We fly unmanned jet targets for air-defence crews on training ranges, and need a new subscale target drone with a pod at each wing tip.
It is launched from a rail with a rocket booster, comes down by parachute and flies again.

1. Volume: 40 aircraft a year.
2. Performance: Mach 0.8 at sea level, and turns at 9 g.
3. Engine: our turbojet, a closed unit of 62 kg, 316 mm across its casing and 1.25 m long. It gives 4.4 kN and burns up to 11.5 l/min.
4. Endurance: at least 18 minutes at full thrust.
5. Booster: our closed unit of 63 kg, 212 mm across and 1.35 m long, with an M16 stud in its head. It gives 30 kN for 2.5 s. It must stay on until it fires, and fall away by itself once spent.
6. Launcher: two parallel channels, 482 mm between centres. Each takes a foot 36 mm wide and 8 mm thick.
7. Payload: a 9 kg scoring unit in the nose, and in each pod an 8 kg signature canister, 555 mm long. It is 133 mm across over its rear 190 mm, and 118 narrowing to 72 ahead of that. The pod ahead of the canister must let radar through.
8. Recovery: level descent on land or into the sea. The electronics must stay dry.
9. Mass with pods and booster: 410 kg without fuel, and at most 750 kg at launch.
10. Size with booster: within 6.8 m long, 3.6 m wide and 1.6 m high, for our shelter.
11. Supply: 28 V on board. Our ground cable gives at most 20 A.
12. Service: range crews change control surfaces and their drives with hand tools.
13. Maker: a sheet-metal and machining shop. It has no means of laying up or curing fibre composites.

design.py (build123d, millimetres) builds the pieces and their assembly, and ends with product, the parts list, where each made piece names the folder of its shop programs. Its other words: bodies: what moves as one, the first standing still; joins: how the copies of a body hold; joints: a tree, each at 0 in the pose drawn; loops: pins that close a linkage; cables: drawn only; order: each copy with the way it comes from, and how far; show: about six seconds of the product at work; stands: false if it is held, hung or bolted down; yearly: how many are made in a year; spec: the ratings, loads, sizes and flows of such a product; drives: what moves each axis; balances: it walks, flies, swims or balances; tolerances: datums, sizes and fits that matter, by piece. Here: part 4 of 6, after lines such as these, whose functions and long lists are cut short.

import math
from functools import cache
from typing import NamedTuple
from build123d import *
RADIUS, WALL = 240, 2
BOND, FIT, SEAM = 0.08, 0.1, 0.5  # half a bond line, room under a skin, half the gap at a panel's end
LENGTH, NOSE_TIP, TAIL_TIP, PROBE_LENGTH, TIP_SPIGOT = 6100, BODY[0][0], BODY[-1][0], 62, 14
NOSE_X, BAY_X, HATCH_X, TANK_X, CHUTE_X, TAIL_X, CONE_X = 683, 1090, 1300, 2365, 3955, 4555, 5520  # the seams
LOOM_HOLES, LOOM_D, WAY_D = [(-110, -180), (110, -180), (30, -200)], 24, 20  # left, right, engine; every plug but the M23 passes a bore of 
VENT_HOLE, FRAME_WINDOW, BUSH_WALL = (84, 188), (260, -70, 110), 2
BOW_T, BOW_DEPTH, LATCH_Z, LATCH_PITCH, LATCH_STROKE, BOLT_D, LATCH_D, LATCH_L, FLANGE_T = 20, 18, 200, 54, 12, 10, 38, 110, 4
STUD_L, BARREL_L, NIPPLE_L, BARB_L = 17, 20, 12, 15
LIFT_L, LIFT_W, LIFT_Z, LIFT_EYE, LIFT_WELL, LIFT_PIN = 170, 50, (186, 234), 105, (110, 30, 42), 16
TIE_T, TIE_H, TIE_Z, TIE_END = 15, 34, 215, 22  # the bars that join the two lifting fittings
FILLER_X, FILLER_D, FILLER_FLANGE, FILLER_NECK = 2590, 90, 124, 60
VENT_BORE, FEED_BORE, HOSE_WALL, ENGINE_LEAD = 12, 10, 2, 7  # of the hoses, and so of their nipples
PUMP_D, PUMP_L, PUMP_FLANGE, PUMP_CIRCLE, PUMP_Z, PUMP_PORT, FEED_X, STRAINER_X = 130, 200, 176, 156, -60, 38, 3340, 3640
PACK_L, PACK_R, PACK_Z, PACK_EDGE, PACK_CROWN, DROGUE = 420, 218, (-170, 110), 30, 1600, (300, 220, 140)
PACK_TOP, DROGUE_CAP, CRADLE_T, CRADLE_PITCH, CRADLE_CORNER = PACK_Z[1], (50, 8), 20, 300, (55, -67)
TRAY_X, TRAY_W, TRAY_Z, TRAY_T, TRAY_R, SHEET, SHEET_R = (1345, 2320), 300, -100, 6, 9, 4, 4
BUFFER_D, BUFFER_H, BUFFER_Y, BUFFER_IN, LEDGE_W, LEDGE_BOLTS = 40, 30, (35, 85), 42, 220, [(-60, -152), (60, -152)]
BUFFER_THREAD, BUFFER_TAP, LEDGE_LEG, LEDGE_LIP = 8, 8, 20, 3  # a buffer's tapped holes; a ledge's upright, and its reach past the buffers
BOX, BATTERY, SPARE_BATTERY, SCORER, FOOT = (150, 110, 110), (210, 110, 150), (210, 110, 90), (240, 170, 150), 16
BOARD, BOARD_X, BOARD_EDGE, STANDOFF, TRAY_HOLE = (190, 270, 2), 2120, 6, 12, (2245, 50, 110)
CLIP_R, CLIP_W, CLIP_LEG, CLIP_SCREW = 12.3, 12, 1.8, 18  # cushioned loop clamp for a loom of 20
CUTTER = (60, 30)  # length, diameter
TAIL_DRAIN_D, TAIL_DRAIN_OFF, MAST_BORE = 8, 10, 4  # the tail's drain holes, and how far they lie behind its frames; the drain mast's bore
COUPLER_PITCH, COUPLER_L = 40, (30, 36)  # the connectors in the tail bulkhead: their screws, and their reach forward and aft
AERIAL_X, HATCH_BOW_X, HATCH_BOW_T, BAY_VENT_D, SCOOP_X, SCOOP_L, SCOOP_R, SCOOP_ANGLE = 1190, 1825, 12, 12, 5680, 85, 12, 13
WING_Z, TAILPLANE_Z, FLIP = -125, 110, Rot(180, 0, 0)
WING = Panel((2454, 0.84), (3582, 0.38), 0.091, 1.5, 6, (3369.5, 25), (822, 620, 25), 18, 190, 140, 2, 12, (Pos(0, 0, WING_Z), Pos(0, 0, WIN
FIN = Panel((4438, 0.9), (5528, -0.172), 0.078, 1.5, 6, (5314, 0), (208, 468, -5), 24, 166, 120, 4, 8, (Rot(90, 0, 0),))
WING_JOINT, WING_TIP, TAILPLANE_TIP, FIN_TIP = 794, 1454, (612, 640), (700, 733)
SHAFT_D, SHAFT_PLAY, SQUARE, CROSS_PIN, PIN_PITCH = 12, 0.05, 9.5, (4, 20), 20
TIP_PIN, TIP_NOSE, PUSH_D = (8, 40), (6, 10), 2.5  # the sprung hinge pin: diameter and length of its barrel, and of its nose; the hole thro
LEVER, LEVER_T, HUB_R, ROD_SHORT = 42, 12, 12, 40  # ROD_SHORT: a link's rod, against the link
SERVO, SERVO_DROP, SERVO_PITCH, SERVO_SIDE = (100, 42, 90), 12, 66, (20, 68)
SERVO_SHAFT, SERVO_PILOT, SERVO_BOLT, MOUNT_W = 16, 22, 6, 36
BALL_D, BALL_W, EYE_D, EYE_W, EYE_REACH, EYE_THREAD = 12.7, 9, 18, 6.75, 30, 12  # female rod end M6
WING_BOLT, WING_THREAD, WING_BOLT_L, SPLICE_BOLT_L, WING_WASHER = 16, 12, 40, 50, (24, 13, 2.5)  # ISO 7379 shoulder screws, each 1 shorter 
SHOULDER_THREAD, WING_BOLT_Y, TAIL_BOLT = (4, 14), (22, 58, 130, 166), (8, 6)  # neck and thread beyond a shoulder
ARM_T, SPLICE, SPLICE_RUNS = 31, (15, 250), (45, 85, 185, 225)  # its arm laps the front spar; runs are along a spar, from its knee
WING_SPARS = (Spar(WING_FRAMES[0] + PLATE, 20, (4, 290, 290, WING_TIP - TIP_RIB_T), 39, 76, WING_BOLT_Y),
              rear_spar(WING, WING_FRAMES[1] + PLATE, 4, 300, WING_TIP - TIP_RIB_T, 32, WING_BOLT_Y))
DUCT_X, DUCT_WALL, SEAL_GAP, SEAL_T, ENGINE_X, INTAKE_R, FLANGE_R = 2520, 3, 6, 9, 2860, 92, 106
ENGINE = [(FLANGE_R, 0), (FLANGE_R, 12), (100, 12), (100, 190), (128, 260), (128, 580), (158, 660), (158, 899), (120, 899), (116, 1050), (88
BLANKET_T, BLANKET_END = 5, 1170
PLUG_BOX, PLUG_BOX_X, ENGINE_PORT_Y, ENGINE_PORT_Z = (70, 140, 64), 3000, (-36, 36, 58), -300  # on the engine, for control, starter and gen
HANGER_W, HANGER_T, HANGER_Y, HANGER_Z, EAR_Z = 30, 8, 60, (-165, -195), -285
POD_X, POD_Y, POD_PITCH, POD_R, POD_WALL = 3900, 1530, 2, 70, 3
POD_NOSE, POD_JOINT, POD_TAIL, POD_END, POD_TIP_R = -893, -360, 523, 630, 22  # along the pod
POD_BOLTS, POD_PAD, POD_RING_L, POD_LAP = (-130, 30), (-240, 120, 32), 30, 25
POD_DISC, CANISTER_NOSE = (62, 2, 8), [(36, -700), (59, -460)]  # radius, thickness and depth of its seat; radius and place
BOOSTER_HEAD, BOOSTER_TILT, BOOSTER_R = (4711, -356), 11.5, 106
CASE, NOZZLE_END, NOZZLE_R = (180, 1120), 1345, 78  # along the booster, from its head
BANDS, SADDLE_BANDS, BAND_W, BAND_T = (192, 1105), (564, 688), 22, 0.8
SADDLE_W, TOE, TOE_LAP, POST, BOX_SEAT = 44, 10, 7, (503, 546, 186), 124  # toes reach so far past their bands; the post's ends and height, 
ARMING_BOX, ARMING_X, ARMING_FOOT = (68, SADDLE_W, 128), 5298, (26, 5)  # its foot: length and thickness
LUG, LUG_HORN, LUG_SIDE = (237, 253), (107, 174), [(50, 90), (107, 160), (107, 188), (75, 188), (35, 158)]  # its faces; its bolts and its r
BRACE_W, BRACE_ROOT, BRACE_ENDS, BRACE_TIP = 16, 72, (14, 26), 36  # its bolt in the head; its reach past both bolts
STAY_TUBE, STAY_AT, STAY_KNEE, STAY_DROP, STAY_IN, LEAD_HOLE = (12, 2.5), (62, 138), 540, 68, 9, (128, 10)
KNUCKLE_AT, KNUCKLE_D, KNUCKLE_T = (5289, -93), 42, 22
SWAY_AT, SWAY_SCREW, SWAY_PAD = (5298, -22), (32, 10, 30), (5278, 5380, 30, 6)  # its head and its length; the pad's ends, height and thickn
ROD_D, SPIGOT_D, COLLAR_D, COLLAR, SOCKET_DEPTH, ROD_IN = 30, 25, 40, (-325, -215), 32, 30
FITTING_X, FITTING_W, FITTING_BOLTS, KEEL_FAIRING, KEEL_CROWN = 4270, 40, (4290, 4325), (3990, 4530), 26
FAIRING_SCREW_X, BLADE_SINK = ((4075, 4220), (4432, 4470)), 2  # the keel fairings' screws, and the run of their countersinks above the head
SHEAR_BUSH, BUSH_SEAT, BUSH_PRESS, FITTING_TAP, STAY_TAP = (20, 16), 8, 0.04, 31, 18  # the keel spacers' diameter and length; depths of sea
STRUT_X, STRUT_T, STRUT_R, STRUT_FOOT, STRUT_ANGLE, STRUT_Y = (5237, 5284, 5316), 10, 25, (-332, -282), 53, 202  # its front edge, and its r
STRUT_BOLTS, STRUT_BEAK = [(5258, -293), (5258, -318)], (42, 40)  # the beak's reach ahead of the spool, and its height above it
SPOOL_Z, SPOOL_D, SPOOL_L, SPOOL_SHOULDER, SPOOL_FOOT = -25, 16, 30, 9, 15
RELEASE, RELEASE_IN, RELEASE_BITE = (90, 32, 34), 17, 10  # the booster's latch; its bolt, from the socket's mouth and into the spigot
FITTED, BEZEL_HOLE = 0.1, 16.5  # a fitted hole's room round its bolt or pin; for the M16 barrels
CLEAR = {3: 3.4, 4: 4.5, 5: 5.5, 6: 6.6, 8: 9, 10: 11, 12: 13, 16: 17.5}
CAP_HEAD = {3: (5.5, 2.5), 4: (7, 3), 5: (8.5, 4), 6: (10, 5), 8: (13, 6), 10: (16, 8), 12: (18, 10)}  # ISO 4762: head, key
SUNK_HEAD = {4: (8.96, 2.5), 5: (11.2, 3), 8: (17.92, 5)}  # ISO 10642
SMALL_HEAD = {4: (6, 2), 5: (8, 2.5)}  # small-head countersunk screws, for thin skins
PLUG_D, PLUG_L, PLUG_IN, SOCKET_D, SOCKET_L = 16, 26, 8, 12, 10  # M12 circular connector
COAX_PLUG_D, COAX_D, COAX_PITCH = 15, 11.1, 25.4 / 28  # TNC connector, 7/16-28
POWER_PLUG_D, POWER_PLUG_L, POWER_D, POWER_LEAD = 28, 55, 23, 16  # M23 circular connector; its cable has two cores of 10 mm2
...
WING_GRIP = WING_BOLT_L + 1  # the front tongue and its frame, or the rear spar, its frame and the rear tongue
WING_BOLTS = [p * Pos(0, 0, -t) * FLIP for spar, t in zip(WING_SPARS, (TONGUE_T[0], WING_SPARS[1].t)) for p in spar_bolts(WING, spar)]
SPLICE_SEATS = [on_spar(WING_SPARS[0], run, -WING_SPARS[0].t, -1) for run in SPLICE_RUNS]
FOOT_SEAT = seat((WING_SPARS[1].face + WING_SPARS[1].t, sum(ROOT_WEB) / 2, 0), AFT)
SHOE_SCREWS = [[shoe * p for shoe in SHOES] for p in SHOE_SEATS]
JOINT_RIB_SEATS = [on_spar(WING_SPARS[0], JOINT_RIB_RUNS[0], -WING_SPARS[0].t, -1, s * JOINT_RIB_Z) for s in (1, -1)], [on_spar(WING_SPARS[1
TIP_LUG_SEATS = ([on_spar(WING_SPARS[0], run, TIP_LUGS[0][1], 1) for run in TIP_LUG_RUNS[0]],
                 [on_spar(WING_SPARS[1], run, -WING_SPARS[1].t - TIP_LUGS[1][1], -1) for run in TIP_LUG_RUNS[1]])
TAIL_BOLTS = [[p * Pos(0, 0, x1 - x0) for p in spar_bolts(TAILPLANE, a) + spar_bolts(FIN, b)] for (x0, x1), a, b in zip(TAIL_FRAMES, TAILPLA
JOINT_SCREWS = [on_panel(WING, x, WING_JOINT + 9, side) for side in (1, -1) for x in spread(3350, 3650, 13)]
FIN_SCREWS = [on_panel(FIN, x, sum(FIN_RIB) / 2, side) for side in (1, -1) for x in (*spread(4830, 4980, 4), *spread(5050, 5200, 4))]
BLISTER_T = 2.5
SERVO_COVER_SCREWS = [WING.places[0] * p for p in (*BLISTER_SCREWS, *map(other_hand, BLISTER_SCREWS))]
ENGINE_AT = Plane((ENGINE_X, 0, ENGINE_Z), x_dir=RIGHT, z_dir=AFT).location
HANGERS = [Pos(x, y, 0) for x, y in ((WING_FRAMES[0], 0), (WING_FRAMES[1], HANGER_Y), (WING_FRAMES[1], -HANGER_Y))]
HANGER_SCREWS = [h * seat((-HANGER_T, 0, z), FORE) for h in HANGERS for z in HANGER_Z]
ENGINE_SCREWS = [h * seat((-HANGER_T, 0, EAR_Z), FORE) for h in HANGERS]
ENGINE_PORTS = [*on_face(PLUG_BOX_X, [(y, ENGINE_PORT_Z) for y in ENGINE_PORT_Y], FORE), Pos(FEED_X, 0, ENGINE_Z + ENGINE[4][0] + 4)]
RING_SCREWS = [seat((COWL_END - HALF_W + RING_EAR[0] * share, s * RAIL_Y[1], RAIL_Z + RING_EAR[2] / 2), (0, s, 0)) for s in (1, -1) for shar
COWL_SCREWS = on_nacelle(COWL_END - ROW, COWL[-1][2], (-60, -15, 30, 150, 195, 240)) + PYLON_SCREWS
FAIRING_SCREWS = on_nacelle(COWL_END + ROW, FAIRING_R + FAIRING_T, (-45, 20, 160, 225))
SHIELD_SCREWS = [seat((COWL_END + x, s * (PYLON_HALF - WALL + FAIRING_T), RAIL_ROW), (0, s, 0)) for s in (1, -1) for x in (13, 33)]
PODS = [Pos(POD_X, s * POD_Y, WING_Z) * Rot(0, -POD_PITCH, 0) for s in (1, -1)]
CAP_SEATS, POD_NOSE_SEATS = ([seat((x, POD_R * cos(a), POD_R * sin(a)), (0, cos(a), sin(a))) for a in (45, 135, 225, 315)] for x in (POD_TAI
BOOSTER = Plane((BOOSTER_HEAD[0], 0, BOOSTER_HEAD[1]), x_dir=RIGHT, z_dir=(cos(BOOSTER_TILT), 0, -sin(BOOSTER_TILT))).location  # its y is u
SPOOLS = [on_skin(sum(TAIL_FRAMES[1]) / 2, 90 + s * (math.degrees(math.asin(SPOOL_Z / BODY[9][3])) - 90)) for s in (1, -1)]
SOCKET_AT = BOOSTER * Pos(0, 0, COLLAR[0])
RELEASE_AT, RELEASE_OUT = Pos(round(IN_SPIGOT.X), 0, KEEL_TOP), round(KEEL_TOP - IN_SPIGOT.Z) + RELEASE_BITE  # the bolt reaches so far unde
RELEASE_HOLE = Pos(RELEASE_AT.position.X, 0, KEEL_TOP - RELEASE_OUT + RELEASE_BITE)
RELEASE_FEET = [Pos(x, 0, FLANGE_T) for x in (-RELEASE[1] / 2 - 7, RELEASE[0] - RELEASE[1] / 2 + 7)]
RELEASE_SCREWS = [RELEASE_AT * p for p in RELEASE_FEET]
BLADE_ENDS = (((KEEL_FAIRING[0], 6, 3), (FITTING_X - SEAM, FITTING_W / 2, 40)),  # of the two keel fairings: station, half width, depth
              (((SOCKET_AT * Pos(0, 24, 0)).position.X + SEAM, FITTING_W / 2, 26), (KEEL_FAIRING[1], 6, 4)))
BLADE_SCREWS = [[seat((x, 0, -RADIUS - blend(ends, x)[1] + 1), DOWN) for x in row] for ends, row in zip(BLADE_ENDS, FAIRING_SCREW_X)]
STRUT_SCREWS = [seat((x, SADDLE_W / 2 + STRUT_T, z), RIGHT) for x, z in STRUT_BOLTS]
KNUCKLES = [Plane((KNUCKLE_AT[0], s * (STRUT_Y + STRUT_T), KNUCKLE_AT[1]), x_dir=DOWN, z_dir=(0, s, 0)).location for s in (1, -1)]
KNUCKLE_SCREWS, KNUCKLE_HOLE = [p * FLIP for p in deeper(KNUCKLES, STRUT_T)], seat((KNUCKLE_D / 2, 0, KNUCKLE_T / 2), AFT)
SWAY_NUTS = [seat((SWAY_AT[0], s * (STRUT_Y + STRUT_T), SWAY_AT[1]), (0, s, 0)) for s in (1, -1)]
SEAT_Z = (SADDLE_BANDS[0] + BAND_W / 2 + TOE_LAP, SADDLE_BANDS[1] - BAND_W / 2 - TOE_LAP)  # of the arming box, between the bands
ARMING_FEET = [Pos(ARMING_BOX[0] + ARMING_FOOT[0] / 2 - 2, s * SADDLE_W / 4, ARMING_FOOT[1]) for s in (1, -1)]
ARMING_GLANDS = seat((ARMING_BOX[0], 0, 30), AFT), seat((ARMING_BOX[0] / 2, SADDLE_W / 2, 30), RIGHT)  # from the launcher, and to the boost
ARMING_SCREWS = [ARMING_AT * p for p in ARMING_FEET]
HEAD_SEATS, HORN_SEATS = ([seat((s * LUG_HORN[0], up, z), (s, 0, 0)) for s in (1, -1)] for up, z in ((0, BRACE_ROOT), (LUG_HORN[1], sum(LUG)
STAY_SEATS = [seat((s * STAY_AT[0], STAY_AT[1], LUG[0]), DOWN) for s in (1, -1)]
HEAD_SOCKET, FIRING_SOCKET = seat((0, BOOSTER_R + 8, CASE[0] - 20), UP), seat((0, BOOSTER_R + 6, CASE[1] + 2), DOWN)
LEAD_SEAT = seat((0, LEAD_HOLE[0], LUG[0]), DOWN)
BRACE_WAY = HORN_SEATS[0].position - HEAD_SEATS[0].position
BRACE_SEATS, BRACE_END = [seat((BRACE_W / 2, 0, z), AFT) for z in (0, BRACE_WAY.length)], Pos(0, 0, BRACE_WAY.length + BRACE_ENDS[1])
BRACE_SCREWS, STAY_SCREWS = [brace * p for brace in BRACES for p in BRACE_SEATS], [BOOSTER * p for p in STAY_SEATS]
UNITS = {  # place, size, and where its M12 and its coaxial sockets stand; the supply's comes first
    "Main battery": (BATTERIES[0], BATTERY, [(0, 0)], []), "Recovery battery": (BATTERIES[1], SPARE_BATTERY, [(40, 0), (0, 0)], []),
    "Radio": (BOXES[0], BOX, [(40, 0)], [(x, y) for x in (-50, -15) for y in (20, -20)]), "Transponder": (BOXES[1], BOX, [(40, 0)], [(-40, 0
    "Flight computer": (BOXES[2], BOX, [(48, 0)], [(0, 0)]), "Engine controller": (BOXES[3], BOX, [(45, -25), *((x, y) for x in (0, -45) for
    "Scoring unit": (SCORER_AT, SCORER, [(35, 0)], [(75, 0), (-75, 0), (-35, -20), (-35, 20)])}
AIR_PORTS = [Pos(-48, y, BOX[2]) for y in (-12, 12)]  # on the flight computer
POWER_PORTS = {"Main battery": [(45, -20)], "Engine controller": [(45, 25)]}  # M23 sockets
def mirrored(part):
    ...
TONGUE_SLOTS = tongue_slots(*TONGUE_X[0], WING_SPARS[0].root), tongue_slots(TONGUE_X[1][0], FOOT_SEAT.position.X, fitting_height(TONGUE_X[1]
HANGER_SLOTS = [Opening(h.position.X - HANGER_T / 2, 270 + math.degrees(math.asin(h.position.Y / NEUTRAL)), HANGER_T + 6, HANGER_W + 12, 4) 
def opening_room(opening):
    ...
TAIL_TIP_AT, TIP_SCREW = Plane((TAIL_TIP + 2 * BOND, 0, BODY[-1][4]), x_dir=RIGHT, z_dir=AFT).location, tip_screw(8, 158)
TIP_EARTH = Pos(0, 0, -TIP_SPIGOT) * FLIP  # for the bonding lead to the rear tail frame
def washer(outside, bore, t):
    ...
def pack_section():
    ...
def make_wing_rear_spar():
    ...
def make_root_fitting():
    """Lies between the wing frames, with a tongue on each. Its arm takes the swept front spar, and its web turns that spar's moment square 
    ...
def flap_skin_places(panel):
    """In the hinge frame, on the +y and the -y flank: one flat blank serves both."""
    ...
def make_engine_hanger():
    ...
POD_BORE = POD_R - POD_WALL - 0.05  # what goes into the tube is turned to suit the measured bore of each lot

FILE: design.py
def make_pod_pad():
    """Seats the round pod on the wing's flat tip; the same pad outside takes the bolts' heads."""
    x0, x1, high = POD_PAD
    with BuildPart() as pad:
        with BuildSketch(beside(POD_Y - WING_TIP)):
            with Locations(((x0 + x1) / 2, 0)):
                Ellipse((x1 - x0) / 2, high / 2)
        extrude(amount=12)
        add(Solid.make_cylinder(POD_R + 0.03, x1 - x0 + 2, Plane((x0 - 1, 0, 0), x_dir=UP, z_dir=AFT)), mode=Mode.SUBTRACT)
        with Locations(*(seat((x, POD_R, 0), RIGHT) for x in POD_BOLTS)):
            Hole(CLEAR[8] / 2, 20)
    return pad.part


# ---------------------------------------------------------------- what carries the booster
# Its thrust of 30 kN runs down the rod into the keel fitting, along a line through the aircraft's centre of mass; the struts' forks on their spools hold that line.
# On the rail a latch bolt keeps the spigot in its socket. The bolt is drawn during the burn, when the thrust has unloaded it.
# At burn-out drag pulls the booster aft: first the spigot leaves its socket, then the forks leave their spools, and the braces' tips fend the head off the belly.
def make_keel_fitting():
    """The thrust rod's spigot stands in its socket, and slides out aft."""
    low, high = ((SOCKET_AT * Pos(0, y, 0)).position for y in (-24, 24))
    with BuildPart() as fitting:
        with BuildSketch(beside(FITTING_W / 2)) as side:
            Polygon((FITTING_X, -RADIUS), (FITTING_X, -RADIUS - 40), (low.X - 60, low.Z + 60 * tan(BOOSTER_TILT)), (low.X, low.Z), (high.X, high.Z), (high.X, -RADIUS), align=None)
            fillet(side.vertices().sort_by(Axis.X)[:3].sort_by(Axis.Y)[:2], 12)
        extrude(amount=FITTING_W, dir=LEFT)
        with Locations(SOCKET_AT):
            add(blind(SPIGOT_D, SOCKET_DEPTH + 2), mode=Mode.SUBTRACT)
        with Locations(*(p * FLIP for p in KEEL_HOLES)):
            add([blind(SHEAR_BUSH[0], BUSH_SEAT), tapped(10, FITTING_TAP)], mode=Mode.SUBTRACT)
        with Locations(RELEASE_AT):  # guides the latch's bolt
            Hole(BOLT_D / 2 + FITTED, RELEASE_OUT - RELEASE_BITE / 2)
    return fitting.part


def keel_crown(ends):
    """The axis of the cylinder that rounds a keel fairing's underside."""
    first, last = (Vector(x, 0, -RADIUS - depth) for x, _, depth in ends)
    way = (last - first).normalized()
    return Plane(first + way.cross(Vector(RIGHT)) * KEEL_CROWN, x_dir=RIGHT, z_dir=way)


def keel_fairing(k):
    """A tapered blade of solid metal, since it lies over the jet; two screws draw it up to the keel beam."""
    ends = BLADE_ENDS[k]
    with BuildPart() as fairing:
        with BuildSketch(Plane.XY.offset(-RADIUS)):
            Polygon(*((x, -half) for x, half, _ in ends), *((x, half) for x, half, _ in ends[::-1]), align=None)
        extrude(amount=-2 * KEEL_CROWN)
        with BuildSketch(keel_crown(ends)):
            Circle(KEEL_CROWN)
            Rectangle(2 * KEEL_CROWN, 2 * KEEL_CROWN, align=(Align.CENTER, Align.MIN))
        extrude(amount=RADIUS + 60, both=True, mode=Mode.INTERSECT)
        with Locations(*deeper(BLADE_SCREWS[k], -BLADE_SINK)):
            CounterSinkHole(CLEAR[5] / 2, SUNK_HEAD[5][0] / 2 + BLADE_SINK, 2 * KEEL_CROWN, 90)
    return fairing.part


def make_keel_fairing_front():
    return keel_fairing(0)


def make_keel_fairing_rear():
    return keel_fairing(1)


SPIGOT_PROFILE = [(0, -SOCKET_DEPTH), (SPIGOT_D / 2 - 2, -SOCKET_DEPTH), (SPIGOT_D / 2 - 0.05, 4 - SOCKET_DEPTH), (SPIGOT_D / 2 - 0.05, 0), (COLLAR_D / 2 - 1, 0),
                  (COLLAR_D / 2, 1), (COLLAR_D / 2, COLLAR[1] - COLLAR[0] - 3), (COLLAR_D / 2 - 3, COLLAR[1] - COLLAR[0]), (0, COLLAR[1] - COLLAR[0])]
SPIGOT_HOLE = SOCKET_AT.inverse() * RELEASE_HOLE * Pos(0, 0, 2)


def make_thrust_spigot():
    with BuildPart() as spigot:
        add(turned(SPIGOT_PROFILE))
        with Locations((0, 0, COLLAR[1] - COLLAR[0])):
            add(tapped(16, ROD_IN), mode=Mode.SUBTRACT)
        with Locations(SPIGOT_HOLE):  # for the latch's bolt
            add(blind(CLEAR[BOLT_D], RELEASE_BITE + 3), mode=Mode.SUBTRACT)
    return spigot.part


def make_thrust_rod():
    """Screwed onto the stud of the booster's head, and by a second stud into the spigot."""
    with BuildPart() as rod:
        Cylinder(ROD_D / 2, -COLLAR[1], align=TOP)
        with Locations(Pos(), Pos(0, 0, COLLAR[1]) * FLIP):
            add(tapped(16, ROD_IN), mode=Mode.SUBTRACT)
    return rod.part


SADDLE_END = SADDLE_BANDS[1] + BAND_W / 2 + TOE_LAP


def make_saddle():
    """In the booster's frame. Two bands hold it to the case; the struts are bolted to its post, and the arming box stands on its level seat."""
    (z0, z1, high), (z2, z3), toe = POST, SEAT_Z, BOOSTER_R + TOE
    floor, seat_end = math.sqrt(BOOSTER_R ** 2 - (SADDLE_W / 2) ** 2) + 0.3, BOX_SEAT + (z3 - z2) * tan(BOOSTER_TILT)
    with BuildPart() as saddle:
        with BuildSketch(Plane.YZ.offset(-SADDLE_W / 2)) as side:
            Polygon((floor, z0), (high, z0), (high, z1), (toe, z1), (toe, z2), (BOX_SEAT, z2), (seat_end, z3), (toe, z3), (toe, SADDLE_END), (floor, SADDLE_END), align=None)
            fillet([v for v in side.vertices() if v.X > high - 1 or abs(v.X - toe) < 1 and v.Y < SADDLE_END - 1], 5.5)
        extrude(amount=SADDLE_W)
        Cylinder(BOOSTER_R, CASE[1], align=BASE, mode=Mode.SUBTRACT)
        with Locations(*(BOOSTER.inverse() * p for p in STRUT_SCREWS)):
            Hole(CLEAR[8] / 2, 2 * SADDLE_W)
        with Locations(*(BOOSTER.inverse() * p for p in deeper(ARMING_SCREWS, ARMING_FOOT[1]))):
            add(tapped(6, 14), mode=Mode.SUBTRACT)
    return saddle.part


def make_stay_lug():
    """In the booster's frame. It straddles the case, with its toe under the front band; the braces are bolted to its horns, and the stays to its rear face."""
    with BuildPart() as lug:
        with BuildSketch(Plane.XY.offset(LUG[0])) as plate:
            Polygon(*LUG_SIDE, *((-y, up) for y, up in LUG_SIDE[::-1]), align=None)
            fillet([v for v in plate.vertices() if v.Y > BOOSTER_R and abs(v.X) < LUG_HORN[0] - 1], 12)
        extrude(amount=LUG[1] - LUG[0])
        with BuildSketch(Plane.XY.offset(LUG[0])):
            Rectangle(SADDLE_W, BOOSTER_R + TOE, align=(Align.CENTER, Align.MIN))
        extrude(amount=BANDS[0] - BAND_W / 2 - 2 - LUG[0])
        Cylinder(BOOSTER_R, CASE[1], align=BASE, mode=Mode.SUBTRACT)
        for places, d in ((STAY_SEATS, CLEAR[8]), ([LEAD_SEAT], LEAD_HOLE[1])):
            with Locations(*places):
                Hole(d / 2, LUG[1] - LUG[0] + 1)
        with Locations(*HORN_SEATS):
            add(tapped(8, 17), mode=Mode.SUBTRACT)
    return lug.part


def make_head_brace():
    """Runs up across the side of the booster's head to a horn of the lug; its z starts at the lower bolt."""
    with BuildPart() as brace:
        with Locations((0, 0, -BRACE_ENDS[0])):
            Box(BRACE_W, BRACE_W, BRACE_WAY.length + sum(BRACE_ENDS), align=BASE)
        with Locations(*BRACE_SEATS):
            Hole(CLEAR[8] / 2, 2 * BRACE_W)
        with Locations(BRACE_END):
            add(tapped(8, 13), mode=Mode.SUBTRACT)
    return brace.part


def stay_way(k):
    """Along the case from the lug, then up beside the strut, and into its knuckle from below."""
    along = [(STAY_SCREWS[k] * Pos(0, 0, LUG[0] - z)).position for z in (LUG[1], STAY_KNEE)]
    return [*along, *((KNUCKLES[k] * Pos(down, 0, KNUCKLE_T / 2)).position for down in (STAY_DROP, KNUCKLE_D / 2 - STAY_IN))]


def saddle_stay(k):
    """Ties a strut's head to the lug, and keeps the saddle from creeping in its bands."""
    with BuildPart() as stay:
        add(bent_tube(stay_way(k), *STAY_TUBE))
        with Locations(*deeper([STAY_SCREWS[k]], LUG[1] - LUG[0])):
            Hole(8 / 2, STAY_TAP)
    return stay.part


def make_saddle_stay_right():
    return saddle_stay(0)


def make_saddle_stay_left():
    return saddle_stay(1)


KNUCKLE_PROFILE = [(0, 0), (KNUCKLE_D / 2 - 1, 0), (KNUCKLE_D / 2, 1), (KNUCKLE_D / 2, KNUCKLE_T - 3), (KNUCKLE_D / 2 - 6, KNUCKLE_T), (0, KNUCKLE_T)]


def make_stay_knuckle():
    """Welded on a stay's end, and screwed to the strut from inside."""
    with BuildPart() as knuckle:
        add(turned(KNUCKLE_PROFILE))
        with Locations(FLIP):
            add(tapped(8, 13), mode=Mode.SUBTRACT)
        with Locations(KNUCKLE_HOLE):
            add(blind(STAY_TUBE[0] + FITTED, STAY_IN + 1), mode=Mode.SUBTRACT)
    return knuckle.part


def strut_sheet(side):
    """The blank's x runs up from the foot, its y forward. The fork at its top is open toward the nose, along the booster's axis."""
    bend, lead = allowance(STRUT_T, STRUT_R, STRUT_ANGLE), (STRUT_R + STRUT_T / 2) * tan(STRUT_ANGLE / 2)
    foot, slant = STRUT_FOOT[1] - STRUT_FOOT[0], (STRUT_Y - SADDLE_W / 2) / sin(STRUT_ANGLE)
    knee = STRUT_FOOT[1] + lead + slant * cos(STRUT_ANGLE)
    second = foot + bend + slant - 2 * lead
    spool = (SPOOLS[0] * Pos(0, 0, STRUT_Y + STRUT_T / 2 - SPOOLS[0].position.Y)).position
    eye, (front, rear, head), (reach, high) = second + bend + spool.Z - knee - lead, STRUT_X, STRUT_BEAK
    corners = [(0, rear), (second - 70, rear), (second - 12, head), (eye + high / 2, head), (eye + high, rear), (eye + high, spool.X - reach), (eye + 4, spool.X - reach), (eye - 4, front), (0, front)]
    with BuildSketch() as flat:
        Polygon(*((up, -x) for up, x in corners), align=None)
        fillet([v for v in flat.vertices() if abs(v.X - eye) > 5], 8)
        with Locations(Pos(eye, -spool.X - 2) * Rot(0, 0, 90 - BOOSTER_TILT) * Pos(30, 0)):
            SlotCenterToCenter(60, SPOOL_D + 2.5, mode=Mode.SUBTRACT)
    plane = Plane((0, side * SADDLE_W / 2 + STRUT_T * (side > 0), STRUT_FOOT[0]), x_dir=UP, z_dir=LEFT)
    return Folded(flat.sketch, STRUT_T, STRUT_R, [(foot, -side * STRUT_ANGLE), (second, side * STRUT_ANGLE)], plane)


def strut_holes(side):
    """The foot's bolts, the knuckle's screw, and the sway screw's thread."""
    return [p if side > 0 else other_hand(p) for p in STRUT_SCREWS], [KNUCKLES[side < 0]], [SWAY_NUTS[side < 0]]


def sway_strut(side):
    with BuildPart() as strut:
        add(fold(strut_sheet(side)))
        for places, d in zip(strut_holes(side), (CLEAR[8], CLEAR[8], 10)):
            with Locations(*places):
                Hole(d / 2, 2 * STRUT_T)
    return strut.part


def make_sway_strut_right():
    return sway_strut(1)


def make_sway_strut_left():
    return sway_strut(-1)


@cache
def make_sway_pad_right():
    """On the tail's flank. The strut's sway screw is run up to it, and slides off it as the booster leaves."""
    x0, x1, high, t = SWAY_PAD
    with BuildPart() as pad:
        with BuildSketch(beside(RADIUS)):
            with Locations(((x0 + x1) / 2, SWAY_AT[1])):
                SlotOverall(x1 - x0, high)
        extrude(amount=RADIUS / 2)
        for depth, mode in ((-t, Mode.INTERSECT), (-BOND, Mode.SUBTRACT)):
            add(Solid.make_loft([Wire([curve(p := half_ring(x, depth, 0)), *lines(p[-1], p[0])]) for x in stations(x0 - 20, x1 + 20)]), mode=mode)
    return pad.part


def make_sway_pad_left():
    return mirrored(make_sway_pad_right())


SPOOL_PROFILE = [(CLEAR[8] / 2, -WALL - FIT), (SPOOL_FOOT / 2, -WALL - FIT), (SPOOL_FOOT / 2, 0.3), (14, 0.3), (14, SPOOL_SHOULDER), (SPOOL_D / 2, SPOOL_SHOULDER),
                 (SPOOL_D / 2, SPOOL_L - 0.5), (SPOOL_D / 2 - 0.5, SPOOL_L), (CLEAR[8] / 2, SPOOL_L)]


def make_sway_spool():
    """Its foot passes the skin and bears on the frame; the strut leans on its shoulder."""
    return turned(SPOOL_PROFILE)

# ---------------------------------------------------------------- bought: fasteners
def with_key(profile, key, top):
    """A screw with its hexagon socket."""
    with BuildPart() as screw:
        add(turned(profile))
        with BuildSketch(Plane.XY.offset(top)):
            RegularPolygon(key / 2, 6, major_radius=False)
        extrude(amount=-key / 2, mode=Mode.SUBTRACT)
    return screw.part


@cache
def cap_screw(d, length):
    head, key = CAP_HEAD[d]
    return with_key([(0, -length), (d / 2, -length), (d / 2, 0), (head / 2, 0), (head / 2, d), (0, d)], key, d)


@cache
def sunk_screw(d, length, small=False):
    head, key = (SMALL_HEAD if small else SUNK_HEAD)[d]
    return with_key([(0, -length), (d / 2, -length), (d / 2, (d - head) / 2), (head / 2, 0), (0, 0)], key, 0)


@cache
def button_screw(d, length, head, high):
    return with_key([(0, -length), (d / 2, -length), (d / 2, 0), (head / 2, 0), (head / 2, high / 4), (head / 3, high), (0, high)], 0.6 * d, high)


@cache
def nut(d, flats, high):
    with BuildPart() as piece:
        with BuildSketch():
            RegularPolygon(flats / 2, 6, major_radius=False)
            Circle(d / 2, mode=Mode.SUBTRACT)
        extrude(amount=high)
    return piece.part


@cache
def pin(d, z0, z1):
    return turned([(0, z0), (d / 2, z0), (d / 2, z1), (0, z1)])


@cache
def bush(bore, outside, length, flange):
    """The flange's underside is at z = 0, and the body goes down from it."""
    return turned([(bore / 2, 1), (bore / 2, 1 - length), (outside / 2, 1 - length), (outside / 2, 0), (flange / 2, 0), (flange / 2, 1)])


def make_standoff():
    with BuildPart() as piece:
        add(nut(3, 5.5, STANDOFF))
        add(pin(3, -6, 4))
    return piece.part


def shoulder_screw(length):
    """ISO 7379, 16 with M12. Its origin is at the shoulder's end."""
    head, head_h, key, key_depth, relief, neck, neck_l = 24, 10, 8, 6.6, 2, 9.57, SHOULDER_THREAD[0]
    with BuildPart() as screw:
        with Locations((0, 0, length + head_h)):
            Cylinder(head / 2, head_h, align=TOP)
        chamfer(screw.edges().group_by(Axis.Z)[-1], 0.04 * head)
        with BuildSketch(Plane.XY.offset(length + head_h)):
            RegularPolygon(key / 2, 6, major_radius=False)
        extrude(amount=-key_depth, mode=Mode.SUBTRACT)
        with Locations((0, 0, length)):
            Cylinder(0.47 * WING_BOLT, relief, align=TOP)
        with Locations((0, 0, length - relief)):
            Cylinder(WING_BOLT / 2, length - relief, align=TOP)  # the ground shoulder, h8
        chamfer(screw.edges().group_by(Axis.Z)[0], 0.03 * WING_BOLT)
        Cylinder(neck / 2, neck_l, align=TOP)
        with Locations((0, 0, -neck_l)):
            Cylinder(WING_THREAD / 2, SHOULDER_THREAD[1], align=TOP)
        chamfer(screw.edges().group_by(Axis.Z)[0], 1.05)
    return screw.part


def eye_bolt(d, length, collar, bore, wire, centre):
    """Its ring lies in the plane of x and z"""
    with BuildPart() as eye:
        add([pin(d, -length, 0), pin(collar, 0, centre - bore / 2 - 2)])
        with Locations(seat((0, 0, centre), RIGHT)):
            Torus((bore + wire) / 2, wire / 2)
    return eye.part


def make_earth_terminal():
    with BuildPart() as terminal:
        add(washer(9.5, 5.3, TERMINAL_T))
        with Locations((4, 0, 0)):
            Box(5, 4.5, TERMINAL_T, align=(Align.MIN, Align.CENTER, Align.MIN))
        with Locations(seat((TERMINAL_L, 0, TERMINAL_D / 2), AFT)):
            Cylinder(TERMINAL_D / 2, 6.5, align=TOP)
    return terminal.part


def make_loom_clip():
    """Its screw is at the origin, and the loom runs along y."""
    with BuildPart() as clip:
        with BuildSketch(Plane.XZ):
            with Locations((-CLIP_SCREW, 0)):
                Rectangle(CLIP_SCREW + CLIP_W / 2, CLIP_LEG, align=Align.MIN)
            with Locations((-CLIP_SCREW, CLIP_R)):
                Circle(CLIP_R)
                Circle(WAY_D / 2, mode=Mode.SUBTRACT)
        extrude(amount=CLIP_W / 2, both=True)
        Hole(5.3 / 2, CLIP_LEG + 1)
    return clip.part


def make_spring_pin():
    with BuildPart() as tube:
        add(washer(CROSS_PIN[0], 2.4, CROSS_PIN[1]))
        Box(0.48, CROSS_PIN[0], CROSS_PIN[1], align=(Align.CENTER, Align.MAX, Align.MIN), mode=Mode.SUBTRACT)
    return tube.part


def make_sway_screw():
    head, high, length = SWAY_SCREW
    return turned([(0, -length), (4, -length), (5, 1 - length), (5, 0), (head / 2, 0), (head / 2, high - 2), (head / 2 - 4, high), (0, high)])


def make_brace_tip():
    r = BRACE_W / 2
    return turned([(0, -10), (4, -10), (4, 0), (r, 0), (r, BRACE_TIP - 12), (r - 2, BRACE_TIP - 3), (r / 3, BRACE_TIP), (0, BRACE_TIP)])


def make_breather():
    return turned([(0, -8), (BAY_VENT_D / 2 - 0.05, -8), (BAY_VENT_D / 2 - 0.05, 0), (8, 0), (7, 1.5), (0, 1.5)])


def make_nut_plate():
    return turned([(2, 0), (7, 0), (7, 1), (3.5, 1), (3.5, 6), (2, 6)])


def make_hose_nipple():
    with BuildPart() as nipple:
        add([pin(5, -6, 3), nut(5, 8, 3), pin(4, 3, NIPPLE_L)])
        Hole(2.5 / 2)
    return nipple.part


def cable_bush(hole, wall):
    """Lines a hole in a frame or skin; its flange lies on z = 0."""
    r = hole / 2
    inner = r - BUSH_WALL
    return turned([(inner, -wall), (r - 0.05, -wall), (r - 0.05, 0), (r + 1.5, 0), (r + 1.5, 1.5), (inner, 1.5)])


def skin_seal(opening, passing):
    """Fills an opening of a rolled skin round what passes through it"""
    ends = opening.x - opening.length, opening.x + opening.length
    with BuildPart() as seal:
        add(opening_room(opening))
        add(hull(*ends, 0), mode=Mode.INTERSECT)
        add([hull(*ends, WALL), *passing], mode=Mode.SUBTRACT)
    return seal.part


def hanger_seal(k):
    return skin_seal(HANGER_SLOTS[k], [HANGERS[k] * make_engine_hanger()])


@cache
def tongue_seal(k):
    """Round the right wing's front or rear tongue."""
    return skin_seal(TONGUE_SLOTS[k][0], [WING.places[0] * piece for piece in (make_root_fitting(), make_wing_rear_spar())[:k + 1]])


def make_well_seal():
    """Between a lifting fitting and the spine, round the well"""
    with BuildPart() as seal:
        with BuildSketch(Plane.XY.offset(LIFT_Z[1])):
            with Locations((LIFT_EYE, 0)):
                RectangleRounded(LIFT_WELL[0] + 16, LIFT_WELL[1] + 16, 15)
                RectangleRounded(*LIFT_WELL[:2], 7, mode=Mode.SUBTRACT)
        extrude(amount=RADIUS - LIFT_Z[1])
        add(Solid.make_cylinder(RADIUS - WALL, LIFT_L + 10, Plane((0, 0, 0), x_dir=DOWN, z_dir=AFT)), mode=Mode.INTERSECT)
    return seal.part


def make_rod_end():
    """The ball's centre is the origin, its bore runs along y, and the shank points down."""
    with BuildPart() as body:
        Cylinder(EYE_D / 2, EYE_W, rotation=(90, 0, 0))
        with Locations((0, 0, -EYE_REACH)):
            add([pin(10, 0, EYE_REACH - 11), nut(6, 11, 5), pin(6.5, 0, EYE_REACH - 7)])
            Cylinder(6 / 2, EYE_THREAD, align=BASE, mode=Mode.SUBTRACT)
        Sphere(BALL_D / 2 + 0.03, mode=Mode.SUBTRACT)
    return body.part


def make_rod_end_ball():
    with BuildPart() as ball:
        Sphere(BALL_D / 2)
        Box(BALL_D, BALL_W, BALL_D, mode=Mode.INTERSECT)
        Cylinder(6 / 2, BALL_D, rotation=(90, 0, 0), mode=Mode.SUBTRACT)
    return ball.part


def make_buffer():
    with BuildPart() as buffer:
        Cylinder(BUFFER_D / 2, BUFFER_H, align=BASE)
        with Locations((0, 0, 0), (0, 0, BUFFER_H)):
            Hole(BUFFER_THREAD / 2, BUFFER_TAP)
    return buffer.part


def cable_plug(d, bore, tail, length=PLUG_L):
    return turned([(bore / 2, 0), (d / 2, 0), (d / 2, 12), (d / 2 - 1, 12), (d / 2 - 1, length - 6), (tail / 2, length), (0, length), (0, PLUG_IN), (bore / 2, PLUG_IN)])


def make_tail_connector():
    """A receptacle with its plug in it; the flange lies on z = 0."""
    with BuildPart() as connector:
        with BuildSketch():
            SlotCenterToCenter(COUPLER_PITCH, 14)
            Circle(LOOM_D / 2 + 4)
        extrude(amount=FLANGE_T)
        add(pin(LOOM_D - 0.4, -COUPLER_L[1], COUPLER_L[0]))
        with Locations((COUPLER_PITCH / 2, 0), (-COUPLER_PITCH / 2, 0)):
            Hole(CLEAR[5] / 2)
    return connector.part


def make_tip_pin():
    """Its sprung nose stands out above z = 0."""
    (d, length), (nose, out) = TIP_PIN, TIP_NOSE
    return turned([(0, -length), (d / 2, -length), (d / 2, 0), (nose / 2, 0), (nose / 2, out - 0.8), (nose / 2 - 0.8, out), (0, out)])


# ---------------------------------------------------------------- bought: units
SERVO_FACES = [*(Pos(s * SERVO_PITCH / 2, 0, 0) for s in (1, -1)), *(seat((s * SERVO_PITCH / 2, 0, -SERVO[2]), DOWN) for s in (1, -1)),
               *(seat((SERVO[0] / 2, 0, -z), AFT) for z in SERVO_SIDE)]


def make_servo():
    """Its shaft stands on z = 0, and its socket points down."""
    with BuildPart() as case:
        Box(*SERVO, align=TOP)
        fillet(case.edges().filter_by(Axis.Z), 4)
        add([pin(SERVO_PILOT, 0, 6), pin(SOCKET_D, -SERVO[2] - SOCKET_L, 0)])
        add(pin(SERVO_SHAFT + 0.06, -20, 6), mode=Mode.SUBTRACT)
        with Locations(*SERVO_FACES):
            Hole(SERVO_BOLT / 2, 12)
    return case.part


def make_servo_shaft():
    with BuildPart() as shaft:
        add(pin(SERVO_SHAFT, -20, SERVO_DROP))
        Box(SQUARE, SQUARE, SERVO_DROP + LEVER_T, align=BASE)
    return shaft.part


def make_latch():
    """A geared pin puller in a closed barrel, pushed through its bulkhead from the parachute bay; its flange seals on the web, and its bolt stands out below z = 0.
    Air lifts the cover with up to 700 N a bolt, which then takes 490 N to draw."""
    with BuildPart() as latch:
        with BuildSketch():
            SlotCenterToCenter(LATCH_PITCH, 18)
            Circle(LATCH_D / 2 + 3)
        extrude(amount=-FLANGE_T)
        add(pin(LATCH_D, 0, LATCH_L))
        add(pin(BOLT_D + 0.1, -FLANGE_T, 30 + LATCH_STROKE), mode=Mode.SUBTRACT)
        with Locations((LATCH_PITCH / 2, 0), (-LATCH_PITCH / 2, 0)):
            Hole(CLEAR[5] / 2)
    return latch.part


def make_latch_bolt():
    out = FLANGE_T + LATCH_STROKE - 1
    return turned([(0, -out), (BOLT_D / 2 - 1, -out), (BOLT_D / 2, 1 - out), (BOLT_D / 2, 30), (0, 30)])


def make_booster_latch():
    """A geared pin puller that lies on the keel beam; its bolt points down from z = 0."""
    length, width, high = RELEASE
    with BuildPart() as latch:
        with Locations((length / 2 - width / 2, 0, 0)):
            Box(length, width, high, align=BASE)
            fillet(latch.edges().filter_by(Axis.X).group_by(Axis.Z)[-1], 8)
            Box(length + 28, width, FLANGE_T, align=BASE)
        add(pin(BOLT_D + 0.1, 0, high - 3), mode=Mode.SUBTRACT)
        with Locations(*RELEASE_FEET):
            Hole(CLEAR[5] / 2, FLANGE_T + 1)
    return latch.part


def make_booster_bolt():
    top = RELEASE[2] - LATCH_STROKE - 4
    return turned([(0, -RELEASE_OUT), (BOLT_D / 2 - 1, -RELEASE_OUT), (BOLT_D / 2, 1 - RELEASE_OUT), (BOLT_D / 2, top), (0, top)])


def sealed_box(name):
    _, size, sockets, coaxial = UNITS[name]
    with BuildPart() as box:
        Box(*size, align=BASE)
        fillet(box.edges().filter_by(Axis.Z), 8)
        Box(size[0] + 2 * FOOT, size[1], SHEET, align=BASE)
        for points, d in ((sockets, SOCKET_D), (coaxial, COAX_D), (POWER_PORTS.get(name, []), POWER_D)):
            for x, y in points:
                with Locations((x, y, size[2])):
                    Cylinder(d / 2, SOCKET_L, align=BASE)
        if name == "Flight computer":
            with Locations(*AIR_PORTS):
                Cylinder(2, NIPPLE_L, align=BASE)
        with Locations(*feet(size)):
            Hole(CLEAR[5] / 2, 2 * SHEET)
    return box.part


def make_cord_cutter():
    """The cord cutter: a barrel along x on a foot, with a cord guide at each end."""
    length, d = CUTTER
    with BuildPart() as unit:
        Box(length, d + 26, FLANGE_T, align=BASE)
        Box(length, 20, d / 2, align=BASE)
        with Locations(seat((0, 0, d / 2 + 3), AFT)):
            Cylinder(d / 2, length)
            Cylinder(FEED_BORE / 2, length + 2 * BARB_L)
        with Locations(*ears(CUTTER)):
            Hole(CLEAR[5] / 2, FLANGE_T + 1)
    return unit.part


def make_filler():
    """Flush cap and neck, on a flange that is bonded under the spine."""
    with BuildPart() as filler:
        add(Pos(FILLER_X, 0, 0) * pin(FILLER_FLANGE, RADIUS - 15, RADIUS))
        add(hull(FILLER_X - FILLER_FLANGE, FILLER_X + FILLER_FLANGE, WALL + BOND), mode=Mode.INTERSECT)
        with Locations((FILLER_X, 0, RADIUS)):
            add(turned([(0, -45), (FILLER_NECK / 2, -45), (FILLER_NECK / 2, -12), (FILLER_D / 2, -12), (FILLER_D / 2, -2), (0, 0)]))
            Box(56, 12, 8, mode=Mode.SUBTRACT)
    return filler.part


def make_vent_valve():
    """Its float shuts the vent when fuel covers it."""
    return turned([(0, 0), (16, 0), (16, 40), (VENT_BORE / 2, 40), (VENT_BORE / 2, 40 + BARB_L), (0, 40 + BARB_L)])


def make_fuel_strainer():
    with BuildPart() as strainer:
        with Locations(STRAINER_AT):
            add([pin(60, 0, 14), pin(FEED_BORE, 0, 14 + BARB_L)])
        add(hull(STRAINER_X - 50, STRAINER_X + 50, WALL + FIT), mode=Mode.INTERSECT)
    return strainer.part


def make_fuel_pump():
    """It hangs in the tank by its flange, on z = 0, and is drawn out into the parachute bay; its hole then lets a hand reach the rear wing bolts."""
    with BuildPart() as pump:
        add([pin(PUMP_FLANGE, 0, FLANGE_T), pin(PUMP_D, -PUMP_L, 0)])
        for places, d in ((PUMP_NIPPLES, FEED_BORE), (PUMP_GLANDS, SOCKET_D)):
            with Locations(*places):
                Cylinder(d / 2, BARB_L if d == FEED_BORE else SOCKET_L, align=BASE)
        with Locations(*PUMP_SEATS):
            Hole(CLEAR[5] / 2, FLANGE_T + 1)
    return pump.part


def make_feed_union():
    r, bore = FEED_BORE / 2, FEED_BORE / 2 - 1
    return turned([(bore, -BARREL_L - BARB_L), (r, -BARREL_L - BARB_L), (r, -BARREL_L), (8, -BARREL_L), (8, 0), (13, 0), (13, 3), (r, 3), (r, 3 + BARB_L), (bore, 3 + BARB_L)])


def make_main_parachute():
    with BuildPart() as pack:
        extrude(Plane.YZ * pack_section(), PACK_L / 2 + 1, both=True)
        for s in (1, -1):
            with Locations((s * (PACK_L / 2 - PACK_CROWN), 0, 0)):
                Sphere(PACK_CROWN, rotation=(0, 0, 90), mode=Mode.INTERSECT)
        fillet([e for face in pack.faces().filter_by(GeomType.SPHERE) for e in face.edges()], PACK_EDGE)
    return pack.part


def make_drogue():
    """The cap of its spring stands out of the bag, and bears on the cover."""
    cap, proud = DROGUE_CAP
    under_cover = Pos(-CHUTE_MID, 0, -PACK_TOP)
    with BuildPart() as bag:
        Box(*DROGUE, align=BASE)
        fillet(bag.edges(), 25)
        add(under_cover * hull(CHUTE_X, TAIL_X, WALL + proud), mode=Mode.INTERSECT)
        Cylinder(cap / 2, DROGUE[2], align=BASE)
        add(under_cover * hull(CHUTE_X, TAIL_X, WALL + FIT), mode=Mode.INTERSECT)
    return bag.part


def make_engine():
    """The outline of the closed turbojet; its z runs aft from the intake."""
    length, inside = ENGINE[-1][1], ENGINE_AT.inverse()
    with BuildPart() as engine:
        add(turned([(0, 130), (10.05, 130), (10.05, 90), (INTAKE_R, 90), (INTAKE_R, 0), *ENGINE, (84, length), (84, length - 110), (45, length - 110), (0, length - 20)]))
        for p in (inside * p for p in deeper(ENGINE_SCREWS, HANGER_T)):
            with BuildSketch(Plane.XY.offset(p.position.Z)):
                with Locations((p.position.X, p.position.Y - 20)):
                    SlotCenterToCenter(40, HANGER_W, rotation=90)
            extrude(amount=16)
            with Locations(p):
                Hole(10 / 2, 16)
        with Locations(inside * Pos(PLUG_BOX_X, 0, ENGINE_PORT_Z + 14)):
            Box(*PLUG_BOX, align=(Align.MIN, Align.CENTER, Align.MAX))
        for port, d in zip(ENGINE_PORTS, (SOCKET_D, SOCKET_D, SOCKET_D, FEED_BORE)):
            with Locations(inside * port):
                add([pin(26, -10, 0), pin(d, 0, SOCKET_L)])
    return engine.part


def make_engine_blanket():
    """Wrapped round the hot section, the shoulder and the jet pipe, and laced, so that cowls, ring and fairing don't see them."""
    (r0, z0), (r, z1), (_, z2), (pipe, _), (r3, z3), (r4, z4), t = *ENGINE[5:], BLANKET_T
    hem, end = ((r0 + r) / 2, (z0 + z1) / 2), r3 + (r4 - r3) * (BLANKET_END - z3) / (z4 - z3)
    return turned([hem, (hem[0] + t, hem[1] - 1), (r + t, z1 - 1), (r + t, z2 + t), (pipe + t, z2 + t), (r3 + t, z3), (end + t, BLANKET_END), (end, BLANKET_END), *ENGINE[9:5:-1]])


def make_engine_rotor():
    with BuildPart() as rotor:
        add(turned([(0, 20), (14, 28), (26, 46), (32, 66), (32, 88), (10, 88), (10, 130), (0, 130)]))
        for angle in spread(0, 330, 12):
            with Locations(Rot(0, 0, angle) * Pos(59, 0, 76) * Rot(40, 0, 0)):
                Box(60, 2, 22)
    return rotor.part


def blade(root, tip, high, thick):
    """A swept blade aerial on its stud."""
    with BuildPart() as aerial:
        with BuildSketch():
            Ellipse(root / 2, thick / 2)
        with BuildSketch(Plane.XY.offset(high)):
            with Locations(((root - tip) / 2 + high / 3, 0)):
                Ellipse(tip / 2, thick / 5)
        loft()
        add(pin(8, -STUD_L, 0))
    return aerial.part


def dome(d, high):
    return [(d / 2, 0), (d / 2, high / 3), (d / 2.6, high * 0.8), (d / 5, high), (0, high)]


def puck(d, high):
    return turned([(0, -STUD_L), (4, -STUD_L), (4, 0), *dome(d, high)])


def make_tank_vent():
    """A dome over the flame arrester, on a hollow M16 barrel that ends in the hose's nipple."""
    r, end = VENT_BORE / 2, -BARREL_L - BARB_L
    with BuildPart() as vent:
        add(turned([(0, 5), (r - 1, 5), (r - 1, end), (r, end), (r, -BARREL_L), (8, -BARREL_L), (8, 0), *dome(32, 8)]))
        with Locations(seat((0, 0, 3), AFT)):
            Box(4, VENT_BORE - 2, 20, align=BASE, mode=Mode.SUBTRACT)
    return vent.part


def make_pitot():
    """Its hollow stud ends in the hose's nipple."""
    with BuildPart() as pitot:
        add([pin(4, -STUD_L - NIPPLE_L, 0), pin(8, -STUD_L, 0), pin(24, 0, 3), pin(14, 0, 45)])
        add(pin(2.5, -STUD_L - NIPPLE_L, 44), mode=Mode.SUBTRACT)
        with Locations(seat((-18, 0, 45), AFT)):
            Cylinder(5, 60)
            add(pin(2.5, -30, 20), mode=Mode.SUBTRACT)
    return pitot.part


def make_drain_mast():
    return turned([(MAST_BORE / 2, -STUD_L), (4, -STUD_L), (4, 0), (8, 0), (8, 4), (3, 6), (3, 95), (MAST_BORE / 2, 95)])


def make_probe():
    return turned([(0, -9), (2.5, -9), (2.5, 0), (5, 0), (4, 8), (4, PROBE_LENGTH - 12), (1.5, PROBE_LENGTH), (0, PROBE_LENGTH)])


def panel_fitting(head):
    """The safing switch, the umbilical socket or the sump's drain valve: an M16 barrel under a low bezel."""
    return turned([(0, -BARREL_L), (8, -BARREL_L), (8, 0), (head / 2, 0), (head / 2 - 2, 3), (6, 3), (6, 1), (0, 1)])


def patch(r):
    """A flat aerial, set on its corner, curved to that radius."""
    with BuildPart() as aerial:
        with Locations(seat((0, 0, -r), AFT)):
            Cylinder(r + 1.2, 100)
            Cylinder(r, 100, mode=Mode.SUBTRACT)
        with BuildSketch():
            RectangleRounded(56, 56, 4, rotation=45)
        extrude(amount=20, both=True, mode=Mode.INTERSECT)
    return aerial.part


def make_pod_canister():
    """The pod's signature equipment, sealed. It lies ahead of the front spar, for the aircraft's balance and against flutter"""
    z0, z1 = POD_JOINT + POD_LAP, POD_BOLTS[0] - POD_RING_L / 2
    return turned([(0, CANISTER_NOSE[0][1]), *CANISTER_NOSE, (CANISTER_NOSE[1][0], z0), (POD_BORE - 0.7, z0), (POD_BORE - 0.7, z1), (0, z1)])


def make_booster_head():
    """With its thrust stud, a trunnion for each brace, and the socket of the arming box's lead."""
    with BuildPart() as head:
        add(turned([(0, -24), (8, -24), (8, 0), (30, 0), (96, 62), (BOOSTER_R, 95), (BOOSTER_R, CASE[0]), (0, CASE[0])]))
        with Locations(*HEAD_SEATS):
            Cylinder(13, 30, align=TOP)
            Hole(8 / 2, 18)
        with Locations(HEAD_SOCKET):
            Box(20, 20, 30, align=TOP)
    return head.part


def make_arming_box():
    """The tall block behind the struts; its z is the aircraft's."""
    with BuildPart() as box:
        Box(*ARMING_BOX, align=(Align.MIN, Align.CENTER, Align.MIN))
        fillet(box.edges().filter_by(Axis.Z), 4)
        with Locations((ARMING_BOX[0] - 4, 0, 0)):
            Box(ARMING_FOOT[0], SADDLE_W, ARMING_FOOT[1], align=(Align.MIN, Align.CENTER, Align.MIN))
        with Locations(*ARMING_GLANDS):
            Cylinder(SOCKET_D / 2, 4, align=BASE)
        with Locations(*ARMING_FEET):
            Hole(CLEAR[6] / 2, ARMING_FOOT[1] + 1)
    return box.part


def make_booster_case():
    return pin(2 * BOOSTER_R, *CASE)


def make_booster_nozzle():
    """The launcher's firing lead plugs into the socket on its rim, and pulls out as the aircraft leaves."""
    z = CASE[1]
    with BuildPart() as nozzle:
        add(turned([(0, z), (BOOSTER_R - 2, z), (BOOSTER_R - 4, z + 35), (80, z + 90), (72, z + 125), (75, z + 127), (75, z + 140), (72, z + 142),
                    (NOZZLE_R, NOZZLE_END), (NOZZLE_R - 6, NOZZLE_END), (NOZZLE_R - 10, NOZZLE_END - 50), (0, NOZZLE_END - 50)]))
        with Locations(FIRING_SOCKET):
            Box(20, 20, 16, align=TOP)
    return nozzle.part


def band_clamp(toe):
    """A worm-drive band round the case, and over the toe of the saddle or the lug if there is one."""
    corner = math.hypot(SADDLE_W / 2, BOOSTER_R + toe)
    angle = math.degrees(math.atan2(BOOSTER_R + toe, SADDLE_W / 2) - math.acos(BOOSTER_R / corner))
    with BuildPart() as band:
        for off, mode in ((BAND_T, Mode.ADD), (0, Mode.SUBTRACT)):
            r = BOOSTER_R + off
            with BuildSketch():
                Circle(r)
                if toe:
                    side = [(r * cos(angle), r * sin(angle)), (SADDLE_W / 2 + off / 3, r + toe)]
                    Polygon((0, 0), *side, *((-x, y) for x, y in side[::-1]), align=None)
            extrude(amount=BAND_W / 2, both=True, mode=mode)
        with Locations(Rot(0, 0, 20) * seat((BOOSTER_R + 7, 0, 0), RIGHT)):
            Cylinder(6.5, 34)
    return band.part


# ---------------------------------------------------------------- assembly
def on_both(panel, places):
    return [side * p for side in panel.places for p in places]


WING_JOINT_SCREWS, FIN_ROOT_SCREWS = on_both(WING, JOINT_SCREWS), on_both(FIN, FIN_SCREWS)
POD_END_SCREWS, POD_NOSE_SCREWS = ([pod * p for pod in PODS for p in seats] for seats in (CAP_SEATS, POD_NOSE_SEATS))

SPLICE_BOLTS, FOOT_SCREWS = on_both(WING, SPLICE_SEATS), on_both(WING, [FOOT_SEAT])
JOINT_RIB_SCREWS, TIP_LUG_SCREWS = ([on_both(WING, seats) for seats in spars] for spars in (JOINT_RIB_SEATS, TIP_LUG_SEATS))
WING_WASHERS, SPLICE_WASHERS = ([p * FLIP for p in deeper(bolts, grip)] for bolts, grip in ((WING_BOLTS, WING_GRIP), (SPLICE_BOLTS, WING_SPARS[0].t + ARM_T)))
WING_NUTS, SPLICE_NUTS = (deeper(washers, -WING_WASHER[2]) for washers in (WING_WASHERS, SPLICE_WASHERS))
HINGE_SCREWS = [[d.hinge * p for p in hinge_screws(d.panel)] for d in DRIVES]
CROSS_PINS = [[d.hinge * p * Pos(0, 0, -CROSS_PIN[1] / 2) for p in cross_pins(d.panel)] for d in DRIVES]
ROOT_HINGES = [[d.hinge * p for p in root_hinges(d.panel)] for d in DRIVES]
TIP_HINGES = [d.hinge * tip_hinge(d.panel) for d in DRIVES]
FLAP_SKINS = [d.hinge * p for d in DRIVES for p in flap_skin_places(d.panel)]
BOARD_SCREWS = [BOARD_AT * Pos(x, y, BOARD[2]) for x, y in BOARD_HOLES]
STUD_WASHER, STUD_SQUEEZE = (24, 8.4, 2), 0.2  # a rubber washer under each steel one follows the curve of the skin
STUD_CUSHIONS = [p * Pos(0, 0, STUD_SQUEEZE - WALL) * FLIP for p in STUDS]
STUD_WASHERS = deeper(STUD_CUSHIONS, -STUD_WASHER[2])
STUD_NUTS = deeper(STUD_WASHERS, -STUD_WASHER[2])
NUT_PLATES = [p * Pos(0, 0, -BLISTER_T - WING.wall - FIT) * FLIP for p in SERVO_COVER_SCREWS]
PANEL_NUTS = [p * Pos(0, 0, -WALL - 0.4) * FLIP for p in (SAFING, TANK_VENT, UMBILICAL, SUMP_DRAIN, FEED_UNION)]
STRUT_NUTS = [p * Pos(0, 0, -SADDLE_W - 2 * STRUT_T) * FLIP for p in STRUT_SCREWS]
SPOOL_SCREWS = [p * Pos(0, 0, SPOOL_L) for p in SPOOLS]
LIFT_PINS = [lift * p * Pos(0, 0, -LIFT_W - TIE_T) for lift in LIFTS for p in LIFT_PIN_SEATS]
EARTH_SCREW = TAIL_TIP_AT * TIP_SCREW
EARTH_TERMINALS = [TANK_EARTH, FRAME_EARTH, TAIL_TIP_AT * TIP_EARTH]
TERMINAL_SCREWS = deeper(EARTH_TERMINALS, -TERMINAL_T)
SHEAR_BUSHES = [p * Pos(0, 0, BUSH_SEAT - 1) * FLIP for p in KEEL_HOLES]
SKIN_SCREWS = NOSE_SCREWS + BAY_SCREWS + CROWN_SCREWS + FORWARD_SCREWS + HATCH_SCREWS + HATCH_BOW_SCREWS + COVER_SCREWS + TAIL_SCREWS + CONE_SCREWS + COWL_SCREWS
PAINTED_SCREWS, PANEL_SCREWS = sum(TAIL_BELLY_SCREWS, SPINE_SCREWS + BELLY_SCREWS), WING_JOINT_SCREWS + FIN_ROOT_SCREWS
SKIN_SCREW_L, PANEL_SCREW_L = 10, 8
# Screws in tapped holes are bought with a nylon locking patch.
FASTENERS = {  # name: standard part, places
    "Pod screw": ("ISO10642 M4x10", POD_END_SCREWS + POD_NOSE_SCREWS),
    "Fairing screw": ("ISO10642 M5x30", BLADE_SCREWS[0][:1] + BLADE_SCREWS[1]),
    "Long fairing screw": ("ISO10642 M5x45", BLADE_SCREWS[0][1:]),
    "Front shoe screw": ("ISO10642 M8x60", SHOE_SCREWS[0]),
    "Rear shoe screw": ("ISO10642 M8x80", SHOE_SCREWS[1]),
    "Hinge screw": ("ISO10642 M4x16", sum(HINGE_SCREWS[2:], [])),
    "Aileron hinge screw": ("ISO10642 M4x20", sum(HINGE_SCREWS[:2], [])),
    "Earth screw": ("ISO7380 M5x10", [EARTH_SCREW]),
    "Exhaust screw": ("ISO7380 M5x10", FAIRING_SCREWS + SHIELD_SCREWS),
    "Servo cover screw": ("ISO7380 M4x10", SERVO_COVER_SCREWS),
    "Board screw": ("ISO4762 M3x6", BOARD_SCREWS),
    "Mount screw": ("ISO4762 M5x25", MOUNT_SCREWS),
    "Box screw": ("ISO4762 M5x10", BOX_SCREWS + LATCH_SCREWS + PUMP_SCREWS + CUTTER_SCREWS + COUPLER_SCREWS + RELEASE_SCREWS + CLIP_SCREWS + TERMINAL_SCREWS),
    "Door screw": ("ISO4762 M5x12", DOOR_SCREWS),
    "Arming box screw": ("ISO4762 M6x16", ARMING_SCREWS),
    "Brace screw": ("ISO4762 M8x30", BRACE_SCREWS + STAY_SCREWS),
    "Knuckle screw": ("ISO4762 M8x20", KNUCKLE_SCREWS),
    "Sway nut": ("ISO4035 M10", SWAY_NUTS),
    "Tail servo screw": ("ISO4762 M6x20", SHELF_SERVO_SCREWS),
    "Servo screw": ("ISO4762 M6x20", WING_SERVO_SCREWS),
    "Loom bar screw": ("ISO4762 M5x25", LOOM_BAR_SCREWS),
    "Ledge screw": ("ISO4762 M6x10", LEDGE_SCREWS),
    "Buffer screw": ("ISO4762 M8x10", BUFFER_SCREWS),
    "Tray screw": ("ISO4762 M8x12", TRAY_SCREWS),
    "Ring screw": ("ISO10642 M5x30", RING_SCREWS),
    "Shelf screw": ("ISO4762 M8x25", SHELF_SCREWS),
    "Front rib screw": ("ISO4762 M6x35", JOINT_RIB_SCREWS[0]),
    "Rear rib screw": ("ISO4762 M6x25", JOINT_RIB_SCREWS[1]),
    "Rear lug screw": ("ISO4762 M6x20", TIP_LUG_SCREWS[1]),
    "Link screw": ("ISO4762 M6x20", LINK_SCREWS),
    "Front tail bolt": ("ISO4762 M8x25", TAIL_BOLTS[0]),
    "Rear tail bolt": ("ISO4762 M6x25", TAIL_BOLTS[1]),
    "Frame screw": ("ISO4762 M8x20", HANGER_SCREWS + KEEL_SCREWS),
    "Bulkhead strut screw": ("ISO4762 M8x25", BULKHEAD_STRUT_SCREWS),
